**Kick-off: Cat5e ethernet patch cord, 25 ft**

Data-room technicians need a cord to link switches, patch panels and servers. They change cords with the rack running, often by feel, and drag the old one out through a full bundle. We plan 200,000 cords a year.

**Must do**
- Carry 10/100/1000BASE-T at 100 MHz and 100 ohms. No more than 13 mm of untwisted pair at each end.
- Carry power over Ethernet at 0.48 A in each of the eight wires, losing at most 2 W in the cord. Contacts must be good for 0.72 A.
- Measure 7.62 m from tip to tip, +2/−0 %.
- Take 25 mm bends, in air up to 50 °C.
- Survive 750 insertions. Hold 50 N in the jack, and 89 N between cable and plug.
- Release without tools, by one finger, under 20 N. Nothing may hook on other cords when it is pulled back.

**Must fit: RJ45 jack, IEC 60603-7**
- Opening 11.9 x 6.8 mm; plug body 11.68 ± 0.1 mm wide.
- Eight contacts at 1.02 mm pitch, 5.89 to 6.15 mm above the plug's underside.
- Latch shoulders 6.1 mm wide, 5.89 mm behind the body's front and 2.77 mm below its underside. The jack's catches end 1.5 mm below the underside. The lever between them is 3.25 mm wide.
- Nose at most 6.1 mm wide and 2.34 mm long.
- Ports may sit 14 mm apart. Each cord end may be 18 mm high, and 50 mm long up to where the cable is free to bend.

**Also**
- Plastic that holds the contacts: UL 94 V-0.
- Wire order must be visible on the finished cord.
- It ships coiled and must stay coiled until it is opened by hand.

**Our shop**
We mould plastics and stamp strip. Walls under 1 mm are hard to fill on our presses, and our thinnest strip is 0.4 mm.

---

**What the jack leaves open**

The jack fixes the plug's front: body, contact line, shoulders and nose. I can choose how the wires reach the contacts, how the latch bends, how the cable is held and what covers the rear. Three loads matter: 89 N from cable to plug, 50 N from plug to jack, and the latch bending fully at every release.

**Cable: copper for the power, strands for the bends**

The cable is bought: four unshielded pairs of 24 AWG stranded copper in a 5.54 mm PVC jacket. Thinner 28 AWG cable would bend more easily. But a 24 AWG wire of this length has about 0.7 ohms, so the cord loses 8 x 0.48² x 0.7 = 1.3 W. With 28 AWG, at 0.4 times the copper area, it loses about 3.3 W and misses the 2 W limit. Solid wire would suit fixed runs, but not a cord that is moved often. A usual bend limit of four diameters gives 22 mm.

**Sixteen joints without stripping a wire**

Soldering would mean 3.2 million stripped joints a year. Instead, a blade is pressed through the insulation into the strands, and one crimp stroke makes eight joints.

The wires are 0.95 mm across at 1.02 mm pitch. In one flat row they would almost touch. I set them alternately at 2.35 and 2.85 mm height, which widens the centre distance to 1.14 mm and lowers crosstalk. This needs two lengths of blade, four of each per plug. All have their contact edge at 6.02 mm.

The channels are 1.05 mm across and join through a 0.5 mm slot. A wire cannot slip through it, and one corrugated core forms all eight. Behind them the wires pass a flat guide, 1.7 mm high at its front. Two stacked wires need 1.9 mm, so they cannot cross there. A separate wire comb would do the same, but adds 400,000 pieces a year to load.

The blades are phosphor bronze, stamped from 0.4 mm strip, then plated with gold over nickel for the 750 insertions. Two tangs of 0.44 x 0.4 mm carry 0.72 A at about 2 A/mm². Each head rests on the floor of its contact slot, so the floor sets the contact height and not the punch stroke.

**A latch thinner than our presses like**

A separate steel spring would stand more bending, but it needs its own fixing and adds a piece. I mould the latch with the housing, in clear V-0 polycarbonate, which also shows the wire colours.

The shoulders must sink from 2.77 mm to less than 1.5 mm below the body. That takes about 15 degrees (0.262 rad), and the jack leaves only about 4 mm of bending length, even with a 2.3 mm nose. At our usual 1 mm wall the surface strain would be 1 x 0.262 / (2 x 4) = 3.3 %. Polycarbonate snaps in repeated use are usually kept to 2.4 %. A leaf of 0.6 mm, thinning to 0.54 mm, would give 2.0 %. One round rib across its inner face helps it to fill, but hardly bends over its 1.05 mm. That leaves about 3 mm, and 0.6 x 0.262 / (2 x 3) = 2.6 %, which is too much. The gate sits on the nose so that the latch fills first.

The shoulder faces are raked 0.3 mm. As the latch turns, their outer corners swing back by nearly that much. With square faces they would run into the catches.

**Holding the cable by its jacket**

If the pull reached the blades, it would tear the joints. So a bar in the housing's roof is pressed into the jacket. It hangs on a web 0.5 mm thick and 5 mm wide, is moulded raised, and is swung down 53 degrees in the crimp. It bites about 1.9 mm into the jacket, and its heel snaps under the rear edge of its window, with a lap of 0.34 mm. The web strains by 0.5 x 0.925 / (2 x 1) = 23 %, which polycarbonate takes once. The cable's bore shaves its underside to a section of 2.3 mm², so at 89 N it carries 89 / 2.3 = 39 MPa.

**A boot that cannot slide back**

A slip-on boot must be threaded on before the crimp, and a pull can slide it away from the latch. I mould the boot in soft black PVC over the crimped end. PVC bonds poorly to polycarbonate, so it keys into the clamp's window, the space beside the jacket and two side ports.

The melt must not reach the contacts. The housing narrows to a 5.3 mm throat that squeezes the 5.54 mm jacket. The wire guide is wider than the throat and would leak past it, so a pin from each mould half enters through a side port and shuts it.

The boot is 12.6 mm wide, which leaves 1.4 mm between neighbours at 14 mm pitch. Its tail tapers over 13 mm and has four grooves to spread the bend. A guard arches over the lever, laps its tip by 2.1 mm and turns its own end inward, to keep both from hooking on other cords. The thumb presses the guard, and the guard presses the lever.

**What each process asks of the shapes**

- **Housing, injection moulded:** it parts at the body's underside. One slide from the rear forms the cable's room, and one from each side forms a port and the gap under the latch. The 0.6 degree draft lies evenly about the nominal width, from 11.75 mm at the underside to 11.61 mm at the top. The ribs between contacts are 0.5 mm thick but only 0.9 mm high, and a pocket cores the thick roof.
- **Blades, progressive die:** one thickness, with no tang narrower than the strip is thick.
- **Boot, overmoulded:** the mould opens across the plug's width, so the guard and grooves need no slide.
- **Bought:** the cable and a 1 mm plastic-coated steel twist tie.

**Order of assembly**

1. Cut the cable, strip the jacket, order the wires and trim them square.
2. Push each end into a housing until the wires meet the front wall.
3. Crimp: drive the half-pressed blades home and set the clamp bar.
4. Check wire order and blade height.
5. Mould both boots and test the cord electrically.
6. Coil it to nearly sixteen turns and twist the tie round it.

**Check against the brief**

- **Length:** met if the cable, with its wires trimmed, measures 7.614 to 7.765 m. Its wires end 3.3 mm behind each nose tip.
- **Untwisted pair:** missed. It is 13.0 mm along the plug, but the wires slant from the jacket into their row, and the longest measures about 13.7 mm. That is the price of room to fan out. Before release, the pairs must be kept twisted for the first 1 mm in front of the jacket, which leaves 7 mm straight and 5.8 mm slanted, or 12.8 mm, and a trial must show that they fit there and that stripping and trimming do not use up the 0.2 mm to spare. The model does not have this change yet: it still lacks the twisted 1 mm in front of the jacket.
- **100 MHz, 100 ohms:** to be tested on finished cords.
- **Power loss:** met, 1.3 W of the 2 W allowed, and about 1.5 W with copper at 60 °C.
- **Contacts at 0.72 A:** to be tested, with the piercing joints.
- **Bends and heat:** the cable's 22 mm limit meets 25 mm. A jacket rated 75 °C, which the order names, meets 50 °C. The bend at the boot is to be tested.
- **Jack fit:** met but for the latch. The body is 11.75 mm at its widest in 11.9 mm, and 6.6 mm high in 6.8 mm. The contacts stand at 6.02 mm and the nose is 2.3 mm long. The nose is 6.1 mm wide, right at its limit, so its tolerance may only go down. The raked shoulders stand 5.89 mm behind the front at their inner edge, but 5.59 mm at their outer corners; jack gauges must show whether the rake can stay.
- **Release travel:** to be tested. The shoulders stop about 1.45 mm below the body, only 0.05 mm clear of the catches. The tolerances must be added up first, and the latch's inner face, which stops against the body, cut back if they use up this gap.
- **Release force:** to be tested. The leaf with its rib needs about 19 N·mm, or 1.6 N at the lever's tip, and the soft guard adds little. The weak side is the light spring return.
- **750 insertions:** missed by the sum, with 2.6 % strain against 2.4 %. The rib, which the model still has, must go, and a moulding trial must show that the leaf fills without it. Even then 2.0 % is near the limit, and the life is to be tested.
- **50 N in the jack:** to be tested. Direct compression is 50 / (6.1 x 0.54) = 15 MPa, but bending adds to it. I estimate about 60 MPa locally at the root, which is close to yield. The rake also turns 50 x 0.3 / 1.4 = 11 N towards unlatching, which friction must hold. If either fails, the root needs more thickness or the shoulders less rake.
- **89 N on the cable:** to be tested. The web carries 39 MPa after being bent once, and lies in soft PVC, whose plasticiser can crack strained polycarbonate, so cords aged at 50 °C must be pulled too.
- **No hooking:** to be tested in a full bundle.
- **Size of each end:** met, 12.6 mm wide at 14 mm pitch, 16.3 mm high of 18 mm and 42.3 mm long of 50 mm.
- **Visible wires:** met by the clear housing, which shows 13 mm of them in front of the jacket.
- **V-0:** not shown yet. We must find a clear resin that is listed as V-0 at 0.5 mm, the thinnest wall.
- **Coiled until opened:** met by the tie, which untwists by hand.
- **Shop limits:** the blades use the 0.4 mm strip. The leaf, the clamp's web, the ribs between contacts, the neck's sides along the wire guide and the boot under its dish and grooves are below the 1 mm wall, so their filling must be proved first.

design.py (build123d, millimetres) builds the pieces and their assembly, and ends with product, the parts list, where each made piece names the folder of its shop programs. Its other words: bodies: what moves as one, the first standing still; joins: how the copies of a body hold; flexible: thin and springy; stops: copies that meet at the end of a range; followers: pushed along until they touch; cables: drawn only; order: each copy with the way it comes from, and how far; show: about six seconds of the product at work; stands: false if it is held, hung or bolted down; set: formed after fitting; limbs: a latch, tab or flap that bends as part of its piece; yearly: how many are made in a year; spec: the ratings, loads, sizes and flows of such a product; tools: tool points with their payload.

FILE: design.py
import math
from functools import cache

from build123d import *


# Cable: Cat5e U/UTP, four pairs of 24 AWG, 7.62 m +2/-0% with its plugs
CABLE_D, WIRE_D = 5.54, 0.95
# The hank, one row a turn: radius and height of the cable's centre at every 45 degrees
FIRST_ANGLE, STEP_ANGLE = 250, 45
HANK = [
    [(86, 28), (91.5, 27.5), (92.5, 16), (90.5, 5.5), (90, 12.5), (89, 6), (91, 4), (90.5, 11)],
    [(88.5, 5.5), (89.5, 3), (83, 4.5), (73, 3), (71.5, 5.5), (70.5, 3.5), (78.5, 3), (81, 3)],
    [(76, 3), (70.5, 3), (65, 4), (55, 4.5), (55, 5), (57, 7), (62, 6), (66, 3.5)],
    [(68, 3.5), (68, 8.5), (68.5, 9.5), (63, 11.5), (65, 10.5), (65.5, 11.5), (62.5, 13.5), (60, 7)],
    [(56, 7.5), (60.5, 9.5), (65.5, 15.5), (63, 20), (68.5, 23.5), (76, 18), (84.5, 21), (92, 17)],
    [(83.5, 20.5), (80.5, 22), (86, 15.5), (85, 10.5), (83.5, 10), (78.5, 11), (76, 13.5), (70, 15.5)],
    [(76.5, 12), (81, 9), (81, 11), (79.5, 13.5), (77.5, 10), (72, 9), (74, 7), (75, 3)],
    [(71.5, 9), (75, 7), (71, 4), (61, 6), (59, 9.5), (62, 16), (66, 22.5), (75, 22.5)],
    [(71.5, 17.5), (73, 12.5), (75, 10), (75, 9), (71.5, 12), (69, 16.5), (68.5, 15.5), (64.5, 11)],
    [(61, 13), (67.5, 16), (71.5, 14.5), (71.5, 14), (82.5, 20.5), (90.5, 15.5), (95.5, 14), (78, 14.5)],
    [(82, 14.5), (85, 15), (86.5, 9.5), (79, 3.5), (77, 3), (77, 4), (80.5, 8.5), (79.5, 9)],
    [(88, 14), (90, 12), (91, 5.5), (85, 3), (83, 4), (83, 3), (85, 3.5), (88, 3)],
    [(82, 5.5), (83.5, 3.5), (77, 4), (66.5, 3), (60.5, 3), (63.5, 4), (68, 6.5), (70.5, 9)],
    [(63.5, 7), (61.5, 3.5), (62.5, 10.5), (58.5, 16.5), (62.5, 22.5), (69.5, 22.5), (78, 20.5), (82, 20.5)],
    [(77, 20), (78.5, 14.5), (78, 16.5), (69.5, 19.5), (72.5, 18), (82.5, 15.5), (96.5, 8), (98, 24.5)],
    [(96, 22), (86.5, 23), (96, 9), (97, 3), (89, 3)],
]
NEAR_TAIL, FAR_TAIL = (-105, -37.5, 7), (-27, 90, 3.5)
TIE_D, TIE_STATION, TIE_ON = 1, 2, (15, 0, 14, 4, 13, 2, 12, 1, 11)  # the outer turns, on which the tie bears
TWIST_L, TWIST_TURNS = 12, 2

# A plug lies along x, its body's front at x = 0 and underside at z = 0, contacts up.
# Mating face: RJ45 plug, IEC 60603-7
PLUG_W, PLUG_H, PLUG_L = 11.68, 6.6, 21.43
PITCH, CONTACT_Z, SLOT_W = 1.02, 6.02, 0.52
NOSE_W, NOSE_L, NOSE_TOP, NOSE_DROP = 6.1, 2.3, 1.9, 1.4
SHOULDER_X, SHOULDER_DROP, LEVER_W = 5.89, 2.77, 3.25
NOSE_BEVEL, DRAFT = 1.1, 0.6
BASE_W = PLUG_W + PLUG_H * math.tan(math.radians(DRAFT))  # the draft lies evenly about the nominal width

# Latch
LATCH_ROOT, ROOT_BLEND, LEAF_T, LEAF_END_T = -1.25, 0.65, 0.6, 0.54
RAMP_X, RAKE, LATCH_TIP, LEVER_SLOPE, LATCH_T = 0.6, 0.3, 12.5, 17, 1.05
RIB_X, HEEL_X, RIB_BLEND = 0.85, 3.3, 0.6  # a rib halfway along the thin leaf lets it fill
STOP_DROP = SHOULDER_DROP - NOSE_DROP  # pressed against the body, the shoulders lie level with the nose

# Housing
COLLAR_X, COLLAR_H, BOOT_X = 13.51, 7.9, 15.5
NECK_W, NECK_H = 10.6, 7.9
AXIS_Z = NECK_H / 2
# Shallow slots and short slits keep each thin rib close to a thick wall
SLOT_L, SLOT_FLOOR, RIB_TOP, LEAD_IN, SLIT_L, SLIT_W = 4.4, 5.5, 6.4, 0.5, 1.4, 0.39
CHANNEL_D, CHANNEL_END, LOW_Z, HIGH_Z, FLARE = 1.05, 1, 2.35, 2.85, 13
ROW_Z = (LOW_Z + HIGH_Z) / 2
GUIDE_X, GUIDE_W, GUIDE_H, FAN_X = 5, 8.35, 1.7, 8  # too low for one wire to pass over another
JACKET_X, THROAT_D, FUNNEL_W, FUNNEL_H = 14, 5.3, 5.2, 4  # the throat squeezes the jacket
BAY_W, ROOF_Z, MOUTH_L = 7.8, 6.5, 0.6
PORT_X, PORT_L, PORT_DRAFT = 14.3, 3.2, 3
POCKET_X, POCKET_L, POCKET_W, POCKET_DEPTH = 7.6, 4, 9, 1.3
WINDOW_X, WINDOW_L, WINDOW_W = 16.2, 3.2, 6
CLAMP_W, CLAMP_L, CLAMP_H, WEB_L, WEB_T, CLAMP_SWING = 5, 1.8, 2.7, 1, 0.5, 53

# Blades
BLADE_T = 0.4
BLADE_X, HEAD_L, BARB, BARB_L, BARB_Z = 2.5, 3.5, 0.2, 0.7, 4.35
TANG_PITCH, TANG_W, TANG_DEPTH, POINT_L = 0.85, 0.44, 0.53, 0.38

# Boot
BOOT_W, BOOT_H, BOOT_R, GRIP_L, TAIL_L, TAIL_D, TAIL_R = 12.6, 10.5, 1.2, 11.5, 13, 7.8, 3.4
BOOT_END = BOOT_X + GRIP_L + TAIL_L
GROOVES, GROOVE_X, GROOVE_PITCH, GROOVE_W, GROOVE_DEPTH = 4, 32.5, 1.8, 1, 0.6
DISH_R, DISH_DEPTH = 25, 0.35
GUARD_W, GUARD_T, GUARD_ROOT, GUARD_FOOT, GUARD_TIP, GUARD_DROP = 5.5, 1.1, 28, 3.8, 10.3, 6
LATCH_TRAVEL, GUARD_TRAVEL = 15, 15.7  # degrees
LATCH_PIVOT, GUARD_PIVOT = (0.7, 0, -1.1), (26, 0, -3)  # the points about which they bend

# T568B, pins 1 to 8: colour, and where the wire leaves the jacket; the stripes of the white wires are left off
WIRES = {"White-orange": ("#f2d9c0", -1.3, -1.2), "Orange": ("#e07a1f", -1.4, 0.1),
         "White-green": ("#d5e8d0", -0.5, 1), "Blue": ("#2a6fb5", 0, -1.7),
         "White-blue": ("#d0e0f0", 0.9, -1.5), "Green": ("#3a9a45", 0.4, 1.2),
         "White-brown": ("#e5d5c8", 0.5, -0.2), "Brown": ("#8a4f30", 1.6, -0.7)}
PINS = [((i - 3.5) * PITCH, HIGH_Z if i % 2 else LOW_Z) for i in range(8)]  # y and z of each wire, staggered


def end_place(at, yaw, pitch, roll):
    """A plug whose boot begins at this point of its axis."""
    return Pos(at) * Rot(Z=yaw) * Rot(Y=pitch) * Rot(X=roll) * Pos(-BOOT_X, 0, -AXIS_Z)


NEAR_END = end_place((-124, -2, BOOT_H / 2), -65, 0, 180)
FAR_END = end_place((-107, 74, 15.5), 15, 13, 75)
ENDS = [FAR_END, NEAR_END]


def across(x, z=0):
    """The plane across the plug at x, with its origin at height z."""
    return Plane(origin=(x, 0, z), x_dir=(0, 1, 0), z_dir=(1, 0, 0))


def rounded(corners):
    """A polygon from its corners (x, y, radius)."""
    with BuildSketch() as shape:
        Polygon(*[(x, y) for x, y, r in corners], align=None)
        for x, y, r in corners:
            if r:
                fillet(shape.vertices().sort_by_distance((x, y, 0))[0], r)
    return shape.sketch


@cache
def jacket_bore():
    """A round cone whose narrow end, the throat, seals on the jacket."""
    with BuildPart() as bore:
        with BuildSketch(across(JACKET_X, AXIS_Z)):
            Circle(THROAT_D / 2)
        extrude(amount=PLUG_L - JACKET_X, taper=-DRAFT)
    return bore.part


@cache
def wire_guide():
    """A flat slot from the rear, in which the wires pass side by side."""
    with BuildPart() as guide:
        with BuildSketch(across(GUIDE_X, ROW_Z)):
            RectangleRounded(GUIDE_W, GUIDE_H, CHANNEL_D / 2)
        extrude(amount=PLUG_L - GUIDE_X, taper=-DRAFT)
        # a flared mouth leads each wire from the flat row into its own channel
        with BuildSketch(across(GUIDE_X)):
            with Locations(PINS):
                Circle(CHANNEL_D / 2)
        extrude(amount=PLUG_L - GUIDE_X, taper=-FLARE, mode=Mode.INTERSECT)
    return guide.part


@cache
def cable_room():
    """The room in the housing, from the rear: bay under the clamp, throat, funnel, wire guide, eight blind channels."""
    with BuildPart() as room:
        # the bay narrows into the throat at 45 degrees
        with BuildSketch(across(BOOT_X, ROW_Z - GUIDE_H / 2)):
            RectangleRounded(BAY_W, ROOF_Z - ROW_Z + GUIDE_H / 2, 0.8, align=(Align.CENTER, Align.MIN))
        extrude(amount=PLUG_L - BOOT_X, taper=-DRAFT)
        with BuildSketch(across(WINDOW_X - BAY_W / 4, AXIS_Z)):
            Circle(THROAT_D / 4)
        extrude(amount=PLUG_L, taper=-45, mode=Mode.INTERSECT)
        with BuildSketch(across(PLUG_L - MOUTH_L, AXIS_Z)):
            Circle(THROAT_D / 2)
        extrude(amount=MOUTH_L, taper=-40)
        add([jacket_bore(), wire_guide()])
        with BuildSketch(across(FAN_X, ROW_Z)):
            RectangleRounded(FUNNEL_W, GUIDE_H, 0.8)
        with BuildSketch(across(JACKET_X, AXIS_Z)):
            RectangleRounded(FUNNEL_W, FUNNEL_H, 1.95)
        loft()
        # the channels open into each other by a narrow slot, so that one corrugated core forms them
        with BuildSketch(across(CHANNEL_END)):
            with Locations(PINS):
                Circle(CHANNEL_D / 2)
        extrude(amount=FAN_X - CHANNEL_END - 1, taper=-DRAFT)
        with BuildSketch(across(CHANNEL_END, ROW_Z)):
            Rectangle(7 * PITCH, HIGH_Z - LOW_Z)
        extrude(amount=FAN_X - CHANNEL_END)
    return room.part


@cache
def side_port():
    """An opening through the side wall into the wire guide. A pin of the boot's mould goes in at its front end,
    shuts the guide off beside the throat, and keeps the melt from the wires; the boot keys into the rest."""
    inside = GUIDE_W / 2 - CHANNEL_D / 2
    with BuildPart() as port:
        with BuildSketch(Plane((PORT_X, inside, ROW_Z), x_dir=(1, 0, 0), z_dir=(0, 1, 0))):
            Rectangle(PORT_L, GUIDE_H + 0.3, align=(Align.MIN, Align.CENTER))
        extrude(amount=BASE_W / 2 - inside, taper=-PORT_DRAFT)
    return port.part


def leaf(x, depth=0):
    """The point that lies this deep under the latch's outer face, which runs level from the nose and curves out to the shoulders."""
    run, rise = SHOULDER_X - RAKE - RAMP_X, SHOULDER_DROP - NOSE_DROP
    radius = (run**2 + rise**2) / (2 * rise)
    angle = math.asin(max(x - RAMP_X, 0) / radius)
    return x + depth * math.sin(angle), (radius + depth) * math.cos(angle) - radius - NOSE_DROP


@cache
def latch():
    """Nose, spring leaf, shoulders raked so that they swing clear of the jack's catch, and lever."""
    corner, stop, gap = (SHOULDER_X - RAKE, -SHOULDER_DROP), (SHOULDER_X, -STOP_DROP), NOSE_DROP - LEAF_T
    blend_x, tip_z = LATCH_ROOT + ROOT_BLEND, -STOP_DROP - (LATCH_TIP - SHOULDER_X) * math.tan(math.radians(LEVER_SLOPE))
    with BuildPart() as part:
        with BuildSketch(Plane.XZ) as side:
            with BuildLine():
                Polyline(leaf(RIB_X, LEAF_T), (blend_x, -gap), (blend_x, 0), (CHANNEL_END, 0),
                         (CHANNEL_END, NOSE_TOP), (-NOSE_L, NOSE_TOP), (-NOSE_L, -NOSE_DROP), leaf(RAMP_X))
                TangentArc(leaf(RAMP_X), corner, tangent=(1, 0))
                Polyline(corner, stop, leaf(HEEL_X + 0.1, LATCH_T - 0.02), leaf(HEEL_X, LEAF_END_T))
                ThreePointArc(leaf(HEEL_X, LEAF_END_T), leaf((RIB_X + HEEL_X) / 2, LEAF_END_T), leaf(RIB_X, LEAF_T))
            make_face()
            with Locations((blend_x, -gap / 2)):
                Ellipse(ROOT_BLEND, gap / 2, mode=Mode.SUBTRACT)
            with Locations([Pos(leaf(x, LATCH_T / 2 + 0.01)) * Rot(Z=-90) for x in (RIB_X, HEEL_X)]):
                Circle(LATCH_T / 2)
            feet = (RIB_X - LATCH_T / 2, RIB_X + LATCH_T / 2, HEEL_X - LATCH_T / 2)
            fillet([side.vertices().sort_by_distance((*leaf(x, LEAF_END_T), 0))[0] for x in feet], RIB_BLEND)
            fillet(side.vertices().group_by(Axis.X)[0], 0.4)
        extrude(amount=NOSE_W / 2, both=True)
        with BuildSketch(Plane.XZ):
            add(rounded([(*stop, 0), (*corner, 0), (LATCH_TIP, tip_z - LATCH_T - 0.05, 0.4), (LATCH_TIP, tip_z, 0)]))
        extrude(amount=LEVER_W / 2, both=True)
    return part.part


@cache
def clamp_bar(swing):
    """The jacket clamp on its web: moulded raised, and swung down until its heel is under the roof."""
    bend, half, end = Pos(WINDOW_X + WEB_L / 2, ROOF_Z + WEB_T / 2), WEB_T / 2, WEB_L / 2 + CLAMP_L
    with BuildPart() as bar:
        with BuildSketch(Plane.XZ):
            with Locations(bend):
                Rectangle(WEB_L / 2, WEB_T, align=(Align.MAX, Align.CENTER))
                Circle(half)
            with Locations(bend * Rot(Z=-swing)):
                add(rounded([(0, -half, 0), (end, -half, 0), (end - 0.05, CLAMP_H - half, 0.15), (WEB_L / 2, half, 0), (0, half, 0)]))
        extrude(amount=CLAMP_W / 2, both=True)
    return bar.part


@cache
def make_housing(crimped=True):
    with BuildPart() as housing:
        # body, collar and neck
        for start, end, width, height in ((0, BOOT_X, BASE_W, PLUG_H), (COLLAR_X, BOOT_X, BASE_W, COLLAR_H),
                                          (COLLAR_X, PLUG_L, NECK_W, NECK_H)):
            with BuildSketch():
                with Locations(((start + end) / 2, 0)):
                    RectangleRounded(end - start, width, 0.4)
            extrude(amount=height, taper=DRAFT)
            if start == 0:
                fillet(housing.faces().sort_by(Axis.Z)[-1].edges(), 0.3)
                add(Pos(0, 0, PLUG_H) * Rot(Y=45) * Box(NOSE_BEVEL, BASE_W, NOSE_BEVEL, mode=Mode.PRIVATE), mode=Mode.SUBTRACT)
        add(latch())
        # window and clamp bar; the bar is moulded on the core of the cable's room
        with BuildSketch(Plane.XY.offset(ROOF_Z)):
            with Locations((WINDOW_X + WINDOW_L / 2, 0)):
                Rectangle(WINDOW_L, WINDOW_W)
        extrude(amount=NECK_H - ROOF_Z, mode=Mode.SUBTRACT)
        if not crimped:
            add(clamp_bar(0))
        add([cable_room(), side_port(), side_port().mirror(Plane.XZ)], mode=Mode.SUBTRACT)
        # slots for the jack's springs, with flared mouths and a ramp in front; under them the slits for the blades
        side = [(SLOT_W / 2, SLOT_FLOOR), (SLOT_W / 2 + 0.02, RIB_TOP - 0.15), (SLOT_W / 2 + 0.15, RIB_TOP),
                (PITCH / 2 + 0.05, RIB_TOP), (PITCH / 2 + 0.05, PLUG_H)]
        with BuildSketch(across(0)):
            with Locations([(y, 0) for y, z in PINS]):
                Polygon(*side, *[(-y, z) for y, z in reversed(side)], align=None)
        extrude(amount=SLOT_L, mode=Mode.SUBTRACT)
        with BuildSketch(Plane.XZ):
            Polygon((0, SLOT_FLOOR - LEAD_IN), (LEAD_IN, SLOT_FLOOR), (0, SLOT_FLOOR), align=None)
        ramp = extrude(amount=SLOT_W / 2, both=True, mode=Mode.PRIVATE)
        with Locations([(0, y) for y, z in PINS]):
            add(ramp, mode=Mode.SUBTRACT)
        for y, z in PINS:
            with BuildSketch(Plane((BLADE_X, y, SLOT_FLOOR))):
                Rectangle(SLIT_L, SLIT_W)
            extrude(amount=z - SLOT_FLOOR, taper=DRAFT, mode=Mode.SUBTRACT)
        # coring over the wire guide
        with BuildSketch(Plane.XY.offset(PLUG_H)):
            with Locations((POCKET_X, 0)):
                RectangleRounded(POCKET_L, POCKET_W, 0.6)
        extrude(amount=-POCKET_DEPTH, taper=3, mode=Mode.SUBTRACT)
        # the crimp swings the bar down and sinks the barbs into the ends of the slits, where the plastic closes over them
        if crimped:
            add(clamp_bar(CLAMP_SWING))
            bite = [(SLIT_L / 2 - 0.06, BARB_Z - BARB_L), (SLIT_L / 2 + BARB - 0.05, BARB_Z), (SLIT_L / 2 - 0.06, BARB_Z + 0.08)]
            with BuildSketch(*[Plane.XZ.offset(-y).shift_origin((BLADE_X, y, 0)) for y, z in PINS]):
                Polygon(*bite, *[(-x, z) for x, z in reversed(bite)], align=None)
            extrude(amount=SLIT_W / 2 - 0.02, both=True, mode=Mode.SUBTRACT)
    return housing.part


def blade_outline(wire_z):
    """Corners (x, height, radius) of a blade: rounded head, two barbs, and two pointed tangs that stand in the wire."""
    tip, root, edge = wire_z - TANG_DEPTH, wire_z + WIRE_D / 2, SLIT_L / 2 - 0.04
    tang = [((TANG_PITCH - TANG_W) / 2, tip + POINT_L, 0.3), (TANG_PITCH / 2, tip, 0.1), ((TANG_PITCH + TANG_W) / 2, tip + POINT_L, 0.3)]
    shank = [(0.18, root, 0.15), *tang, (edge, root, 0), (edge, BARB_Z - BARB_L, 0), (SLIT_L / 2 + BARB, BARB_Z, 0.08),
             (edge, BARB_Z + 0.1, 0), (edge, SLOT_FLOOR, 0)]
    head = [(HEAD_L / 2, SLOT_FLOOR, 0), (HEAD_L / 2, CONTACT_Z, 0.3)]
    return shank + head + [(-x, z, r) for x, z, r in reversed(shank + head)]


@cache
def make_blade(wire_z):
    with BuildPart() as blade:
        with BuildSketch(Plane.XZ):
            add(rounded(blade_outline(wire_z)))
        extrude(amount=BLADE_T / 2, both=True)
    return blade.part


@cache
def make_wire(pin):
    """A wire's end from the jacket to the front wall, pierced by its blade; strands and insulation as one"""
    (y, z), (_, y0, z0) = PINS[pin], list(WIRES.values())[pin]
    third = (JACKET_X - FAN_X) / 3
    with BuildPart() as wire:
        with BuildLine():
            Line((CHANNEL_END, y, z), (FAN_X, y, z))
            Bezier((FAN_X, y, z), (FAN_X + third, y, z), (JACKET_X - third, y0, AXIS_Z + z0), (JACKET_X, y0, AXIS_Z + z0))
        with BuildSketch(across(CHANNEL_END)):
            with Locations((y, z)):
                Circle(WIRE_D / 2)
        sweep()
        add(Pos(BLADE_X, y) * make_blade(z), mode=Mode.SUBTRACT)
    return wire.part


def boot_section(width, height, radius):
    """A rounded rectangle whose wide faces fall away from the parting line in their middle."""
    w, h = width / 2, height / 2
    edge = h - w * math.tan(math.radians(1))
    with BuildSketch() as section:
        Polygon((0, h), (-w, edge), (-w, -edge), (0, -h), (w, -edge), (w, edge), align=None)
        fillet([v for v in section.vertices() if abs(v.X) > 1], radius)
    return section.sketch


@cache
def jacket_end(length=BOOT_END - JACKET_X):
    """The straight end of the jacket, squeezed by the bore and dented by the clamp bar; jacket and pairs as one solid"""
    with BuildPart() as end:
        add(jacket_bore())
        with BuildSketch(across(PLUG_L, AXIS_Z)):
            Circle(CABLE_D / 2)
        extrude(amount=JACKET_X + length - PLUG_L)
        add(clamp_bar(CLAMP_SWING), mode=Mode.SUBTRACT)
    return end.part


@cache
def make_boot():
    grip_end, belly = BOOT_X + GRIP_L, AXIS_Z - BOOT_H / 2
    flanks = ((-GROOVE_W / 2, 0), (0.1 - GROOVE_W / 2, GROOVE_DEPTH), (GROOVE_W / 2 - 0.1, GROOVE_DEPTH), (GROOVE_W / 2, 0))
    grooves = [(GROOVE_X + i * GROOVE_PITCH + dx, depth) for i in range(GROOVES) for dx, depth in flanks]
    with BuildPart() as boot:
        # grip, and the tapered tail with the grooves that let it bend
        for x, depth in [(BOOT_X, 0), (grip_end, 0), *grooves, (BOOT_END, 0)]:
            share = max(x - grip_end, 0) / TAIL_L
            width, height, radius = (a + (b - a) * share for a, b in ((BOOT_W, TAIL_D), (BOOT_H, TAIL_D), (BOOT_R, TAIL_R)))
            with BuildSketch(across(x, AXIS_Z)):
                add(boot_section(width - 2 * depth, height - 2 * depth, radius - depth))
        loft(ruled=True)
        # finger dish
        with BuildSketch(Plane.XZ):
            with Locations((BOOT_X + GRIP_L / 2, belly + BOOT_H + DISH_R - DISH_DEPTH)):
                Circle(DISH_R)
        extrude(amount=BOOT_W / 2, both=True, taper=-1, mode=Mode.SUBTRACT)
        # guard: it grows from a rounded foot, arches over the latch's tip and turns its own end in
        inner, outer, crown, foot = -GUARD_DROP, -GUARD_DROP - GUARD_T, (GUARD_TIP + GUARD_ROOT) / 2, belly + 0.1
        with BuildSketch(Plane.XZ):
            add(rounded([(grip_end - 2, foot, 0), (GUARD_ROOT, foot, 0.5), (crown, inner, 10), (LATCH_TIP - 0.2, inner, 3),
                         (GUARD_TIP + 0.3, inner + 0.6, 0.5), (GUARD_TIP, outer + 0.6, 0.5), (LATCH_TIP - 0.4, outer, 4),
                         (crown + 0.6, outer, 11), (GUARD_ROOT + GUARD_FOOT, foot + 0.6, 0), (grip_end - 2, foot + 0.6, 0)]))
        extrude(amount=GUARD_W / 2, both=True)
        # the melt fills all that is left behind the throat: the bay beside the jacket, the clamp's window and the side ports
        add([make_housing(), jacket_end()], mode=Mode.SUBTRACT)
    return boot.part


def station(i, radius, height):
    angle = math.radians(FIRST_ANGLE + i * STEP_ANGLE)
    return Vector(radius * math.cos(angle), radius * math.sin(angle), height)


def make_cable():
    """The two ends of the one cable, where they lie in the plugs; cable_run() gives the length between them."""
    return Compound([end * jacket_end() for end in ENDS])

def cable_run():
    """Places and directions along the cable, from boot to boot; its pairs and their ripple in the jacket are not drawn"""
    near, far = (Plane(end * Location(across(BOOT_END, AXIS_Z))) for end in (NEAR_END, FAR_END))
    points = [station(i, *place) for i, place in enumerate(place for turn in HANK for place in turn)]
    points = [near.origin, Vector(NEAR_TAIL), *points, Vector(FAR_TAIL), far.origin]
    run = Spline(points, tangents=(near.z_dir, -far.z_dir), tangent_scalars=(1, 1))
    return [["cord", list(point), list(run.tangent_at(point))] for point in points]


def make_tie():
    """A wire drawn round the hank, its two ends twisted together on the outside."""
    plane = Plane(Rot(Z=FIRST_ANGLE + TIE_STATION * STEP_ANGLE) * Rot(X=90))
    corners, reach = [HANK[turn][TIE_STATION] for turn in TIE_ON], (CABLE_D + TIE_D) / 2
    with BuildSketch(plane) as bundle:
        Polygon(*corners, align=None)
        offset(amount=reach)
    loop = bundle.sketch.face().outer_wire()
    knot = Plane(station(TIE_STATION, corners[0][0] + reach - 0.2, corners[0][1]), x_dir=(0, 0, 1), z_dir=plane.x_dir)
    with BuildSketch() as ends:
        with GridLocations(0.9 * TIE_D, 0, 2, 1):
            Circle(TIE_D / 2)
    with BuildPart() as tie:
        with BuildSketch(Plane(loop @ 0, z_dir=loop % 0)):
            Circle(TIE_D / 2)
        sweep(path=loop)
        add(knot * Solid.extrude_linear_with_rotation(ends.face(), (0, 0, 0), (0, 0, TWIST_L), 360 * TWIST_TURNS))
    return tie.part


if __name__ == "__main__":
    assembly = Compound(children=[
        Location() * make_cable(),  # Cable-1
        *[end * make_wire(0) for end in ENDS],  # White-orange wire
        *[end * make_wire(1) for end in ENDS],  # Orange wire
        *[end * make_wire(2) for end in ENDS],  # White-green wire
        *[end * make_wire(3) for end in ENDS],  # Blue wire
        *[end * make_wire(4) for end in ENDS],  # White-blue wire
        *[end * make_wire(5) for end in ENDS],  # Green wire
        *[end * make_wire(6) for end in ENDS],  # White-brown wire
        *[end * make_wire(7) for end in ENDS],  # Brown wire
        *[end * make_housing() for end in ENDS],  # Plug housing
        *[end * Pos(BLADE_X, y) * make_blade(z) for end in ENDS for y, z in PINS[0::2]],  # Long blade
        *[end * Pos(BLADE_X, y) * make_blade(z) for end in ENDS for y, z in PINS[1::2]],  # Short blade
        *[end * make_boot() for end in ENDS],  # Boot
        Location() * make_tie(),  # Twist tie-1
    ])


def spot(end, point):
    """A point of a plug, in the product's frame."""
    return list((end * Pos(point)).position)


def way(end, direction):
    """A direction of a plug, in the product's frame."""
    return list((end * Pos(direction)).position - end.position)


def blades(n):
    """The blades of plug n, pins 1 to 8."""
    return [f"{'Short' if pin % 2 else 'Long'} blade-{4 * n - 3 + pin // 2}" for pin in range(8)]


CABLE = "Cat5e U/UTP patch cable, 4 pairs 24 AWG stranded, PVC jacket rated 75 °C, 7.62 m"
JACKET = "#38383c plastic"
CABLE_PULL = 89  # newtons between cable and plug
AMPS = 0.72  # in each contact: 150% of the highest class of power over Ethernet
run, joins, limbs = cable_run(), [], []
order = [{"put": ["Cable-1"] + [f"{wire} wire-{n}" for wire in WIRES for n in (1, 2)]}]
for n, end in enumerate(ENDS, 1):
    housing, boot = f"Plug housing-{n}", f"Boot-{n}"
    joins += [[housing, "Cable-1", "crimp"], [boot, housing, "overmould"], [boot, "Cable-1", "overmould"]]
    joins += [[blade, housing, "press"] for blade in blades(n)]
    joins += [[blade, f"{wire} wire-{n}", "crimp"] for blade, wire in zip(blades(n), WIRES)]
    limbs += [{"name": f"latch {n}", "of": housing, "box": [[LATCH_PIVOT[0], -NOSE_W, -6], [BOOT_X, NOSE_W, -0.1]],
               "at": spot(end, LATCH_PIVOT), "axis": way(end, (0, -1, 0)), "range": [0, LATCH_TRAVEL]},
              {"name": f"guard {n}", "of": boot, "box": [[GUARD_TIP - 1, -GUARD_W, -8], [GUARD_PIVOT[0], GUARD_W, AXIS_Z - BOOT_H / 2 - 0.1]],
               "at": spot(end, GUARD_PIVOT), "axis": way(end, (0, 1, 0)), "range": [0, GUARD_TRAVEL]}]
    order += [{"put": [housing], "from": way(end, (-1, 0, 0)), "travel": 25},
              {"put": blades(n), "from": way(end, (0, 0, 1)), "travel": 6},  # they come half pressed in, and the crimp drives them home
              {"put": [boot], "from": way(end, (1, 0, 0)), "travel": 30}]  # it is moulded in place, not slid on
order += [{"put": ["Twist tie-1"], "in_place": "tied"}]

product = {
    "name": "Cat5e ethernet patch cord",
    "yearly": 200000,
    "pieces": {
        "Cable": {"bought": CABLE, "material": "PVC", "finish": JACKET},
        # the stripped ends of that same cable, not bought apart: tinned strands in polyethylene
        **{f"{wire} wire": {"bought": CABLE, "material": "copper", "finish": f"{colour} plastic", "grams": 0.03}
           for wire, (colour, y, z) in WIRES.items()},
        "Plug housing": {"folder": "housing", "material": "PC V0", "finish": "clear", "set": True},
        "Long blade": {"folder": "long_blade", "material": "phosphor bronze", "finish": "gold"},
        "Short blade": {"folder": "short_blade", "material": "phosphor bronze", "finish": "gold"},
        "Boot": {"folder": "boot", "material": "PVC", "finish": "#2a2a2d plastic"},  # a soft, plasticised grade
        "Twist tie": {"bought": "twist tie, plastic-coated steel wire 1 x 130", "finish": "black plastic", "grams": 0.3, "flexible": True},
    },
    "bodies": {"cord": ["Cable-1"]},
    # one unbroken cable of about 215 g from boot to boot, drawn as two stretches that meet under the tie
    "cables": [{"d": CABLE_D, "finish": JACKET, "through": stretch} for stretch in (run[:TIE_STATION + 3], run[TIE_STATION + 2:])],
    "joins": joins,
    "limbs": limbs,
    "followers": [{"joint": f"latch {n}", "between": [f"latch {n}", f"guard {n}"], "toward": -1} for n in (1, 2)],
    "stops": [{"joint": f"latch {n}", "at": LATCH_TRAVEL, "between": [f"latch {n}", f"Plug housing-{n}"]} for n in (1, 2)],
    "order": order,
    "stands": False,
    "show": [{"move": {"guard 1": GUARD_TRAVEL}, "seconds": 1.5}, {"move": {"guard 1": 0}, "seconds": 1.5},
             {"move": {"guard 2": GUARD_TRAVEL}, "seconds": 1.5}, {"move": {"guard 2": 0}, "seconds": 1.5}],
    "spec": {"mates": [["Plug housing-1", "RJ45 plug"], ["Plug housing-2", "RJ45 plug"]],
             "swap": {"pull": way(FAR_END, (1, 0, 0)), "grip": "Boot-1", "release": "latch 1", "tools": False},
             "work": [{"drive": "guard 1", "by": "finger", "out": "latch 1", "travel": LATCH_TRAVEL}],
             "loads": [{"on": "Cable-1", "newtons": CABLE_PULL, "way": way(FAR_END, (1, 0, 0)), "at": spot(FAR_END, (BOOT_END, 0, AXIS_Z))}],
             "amps": {"Long blade-1": AMPS, "Short blade-1": AMPS}},
}
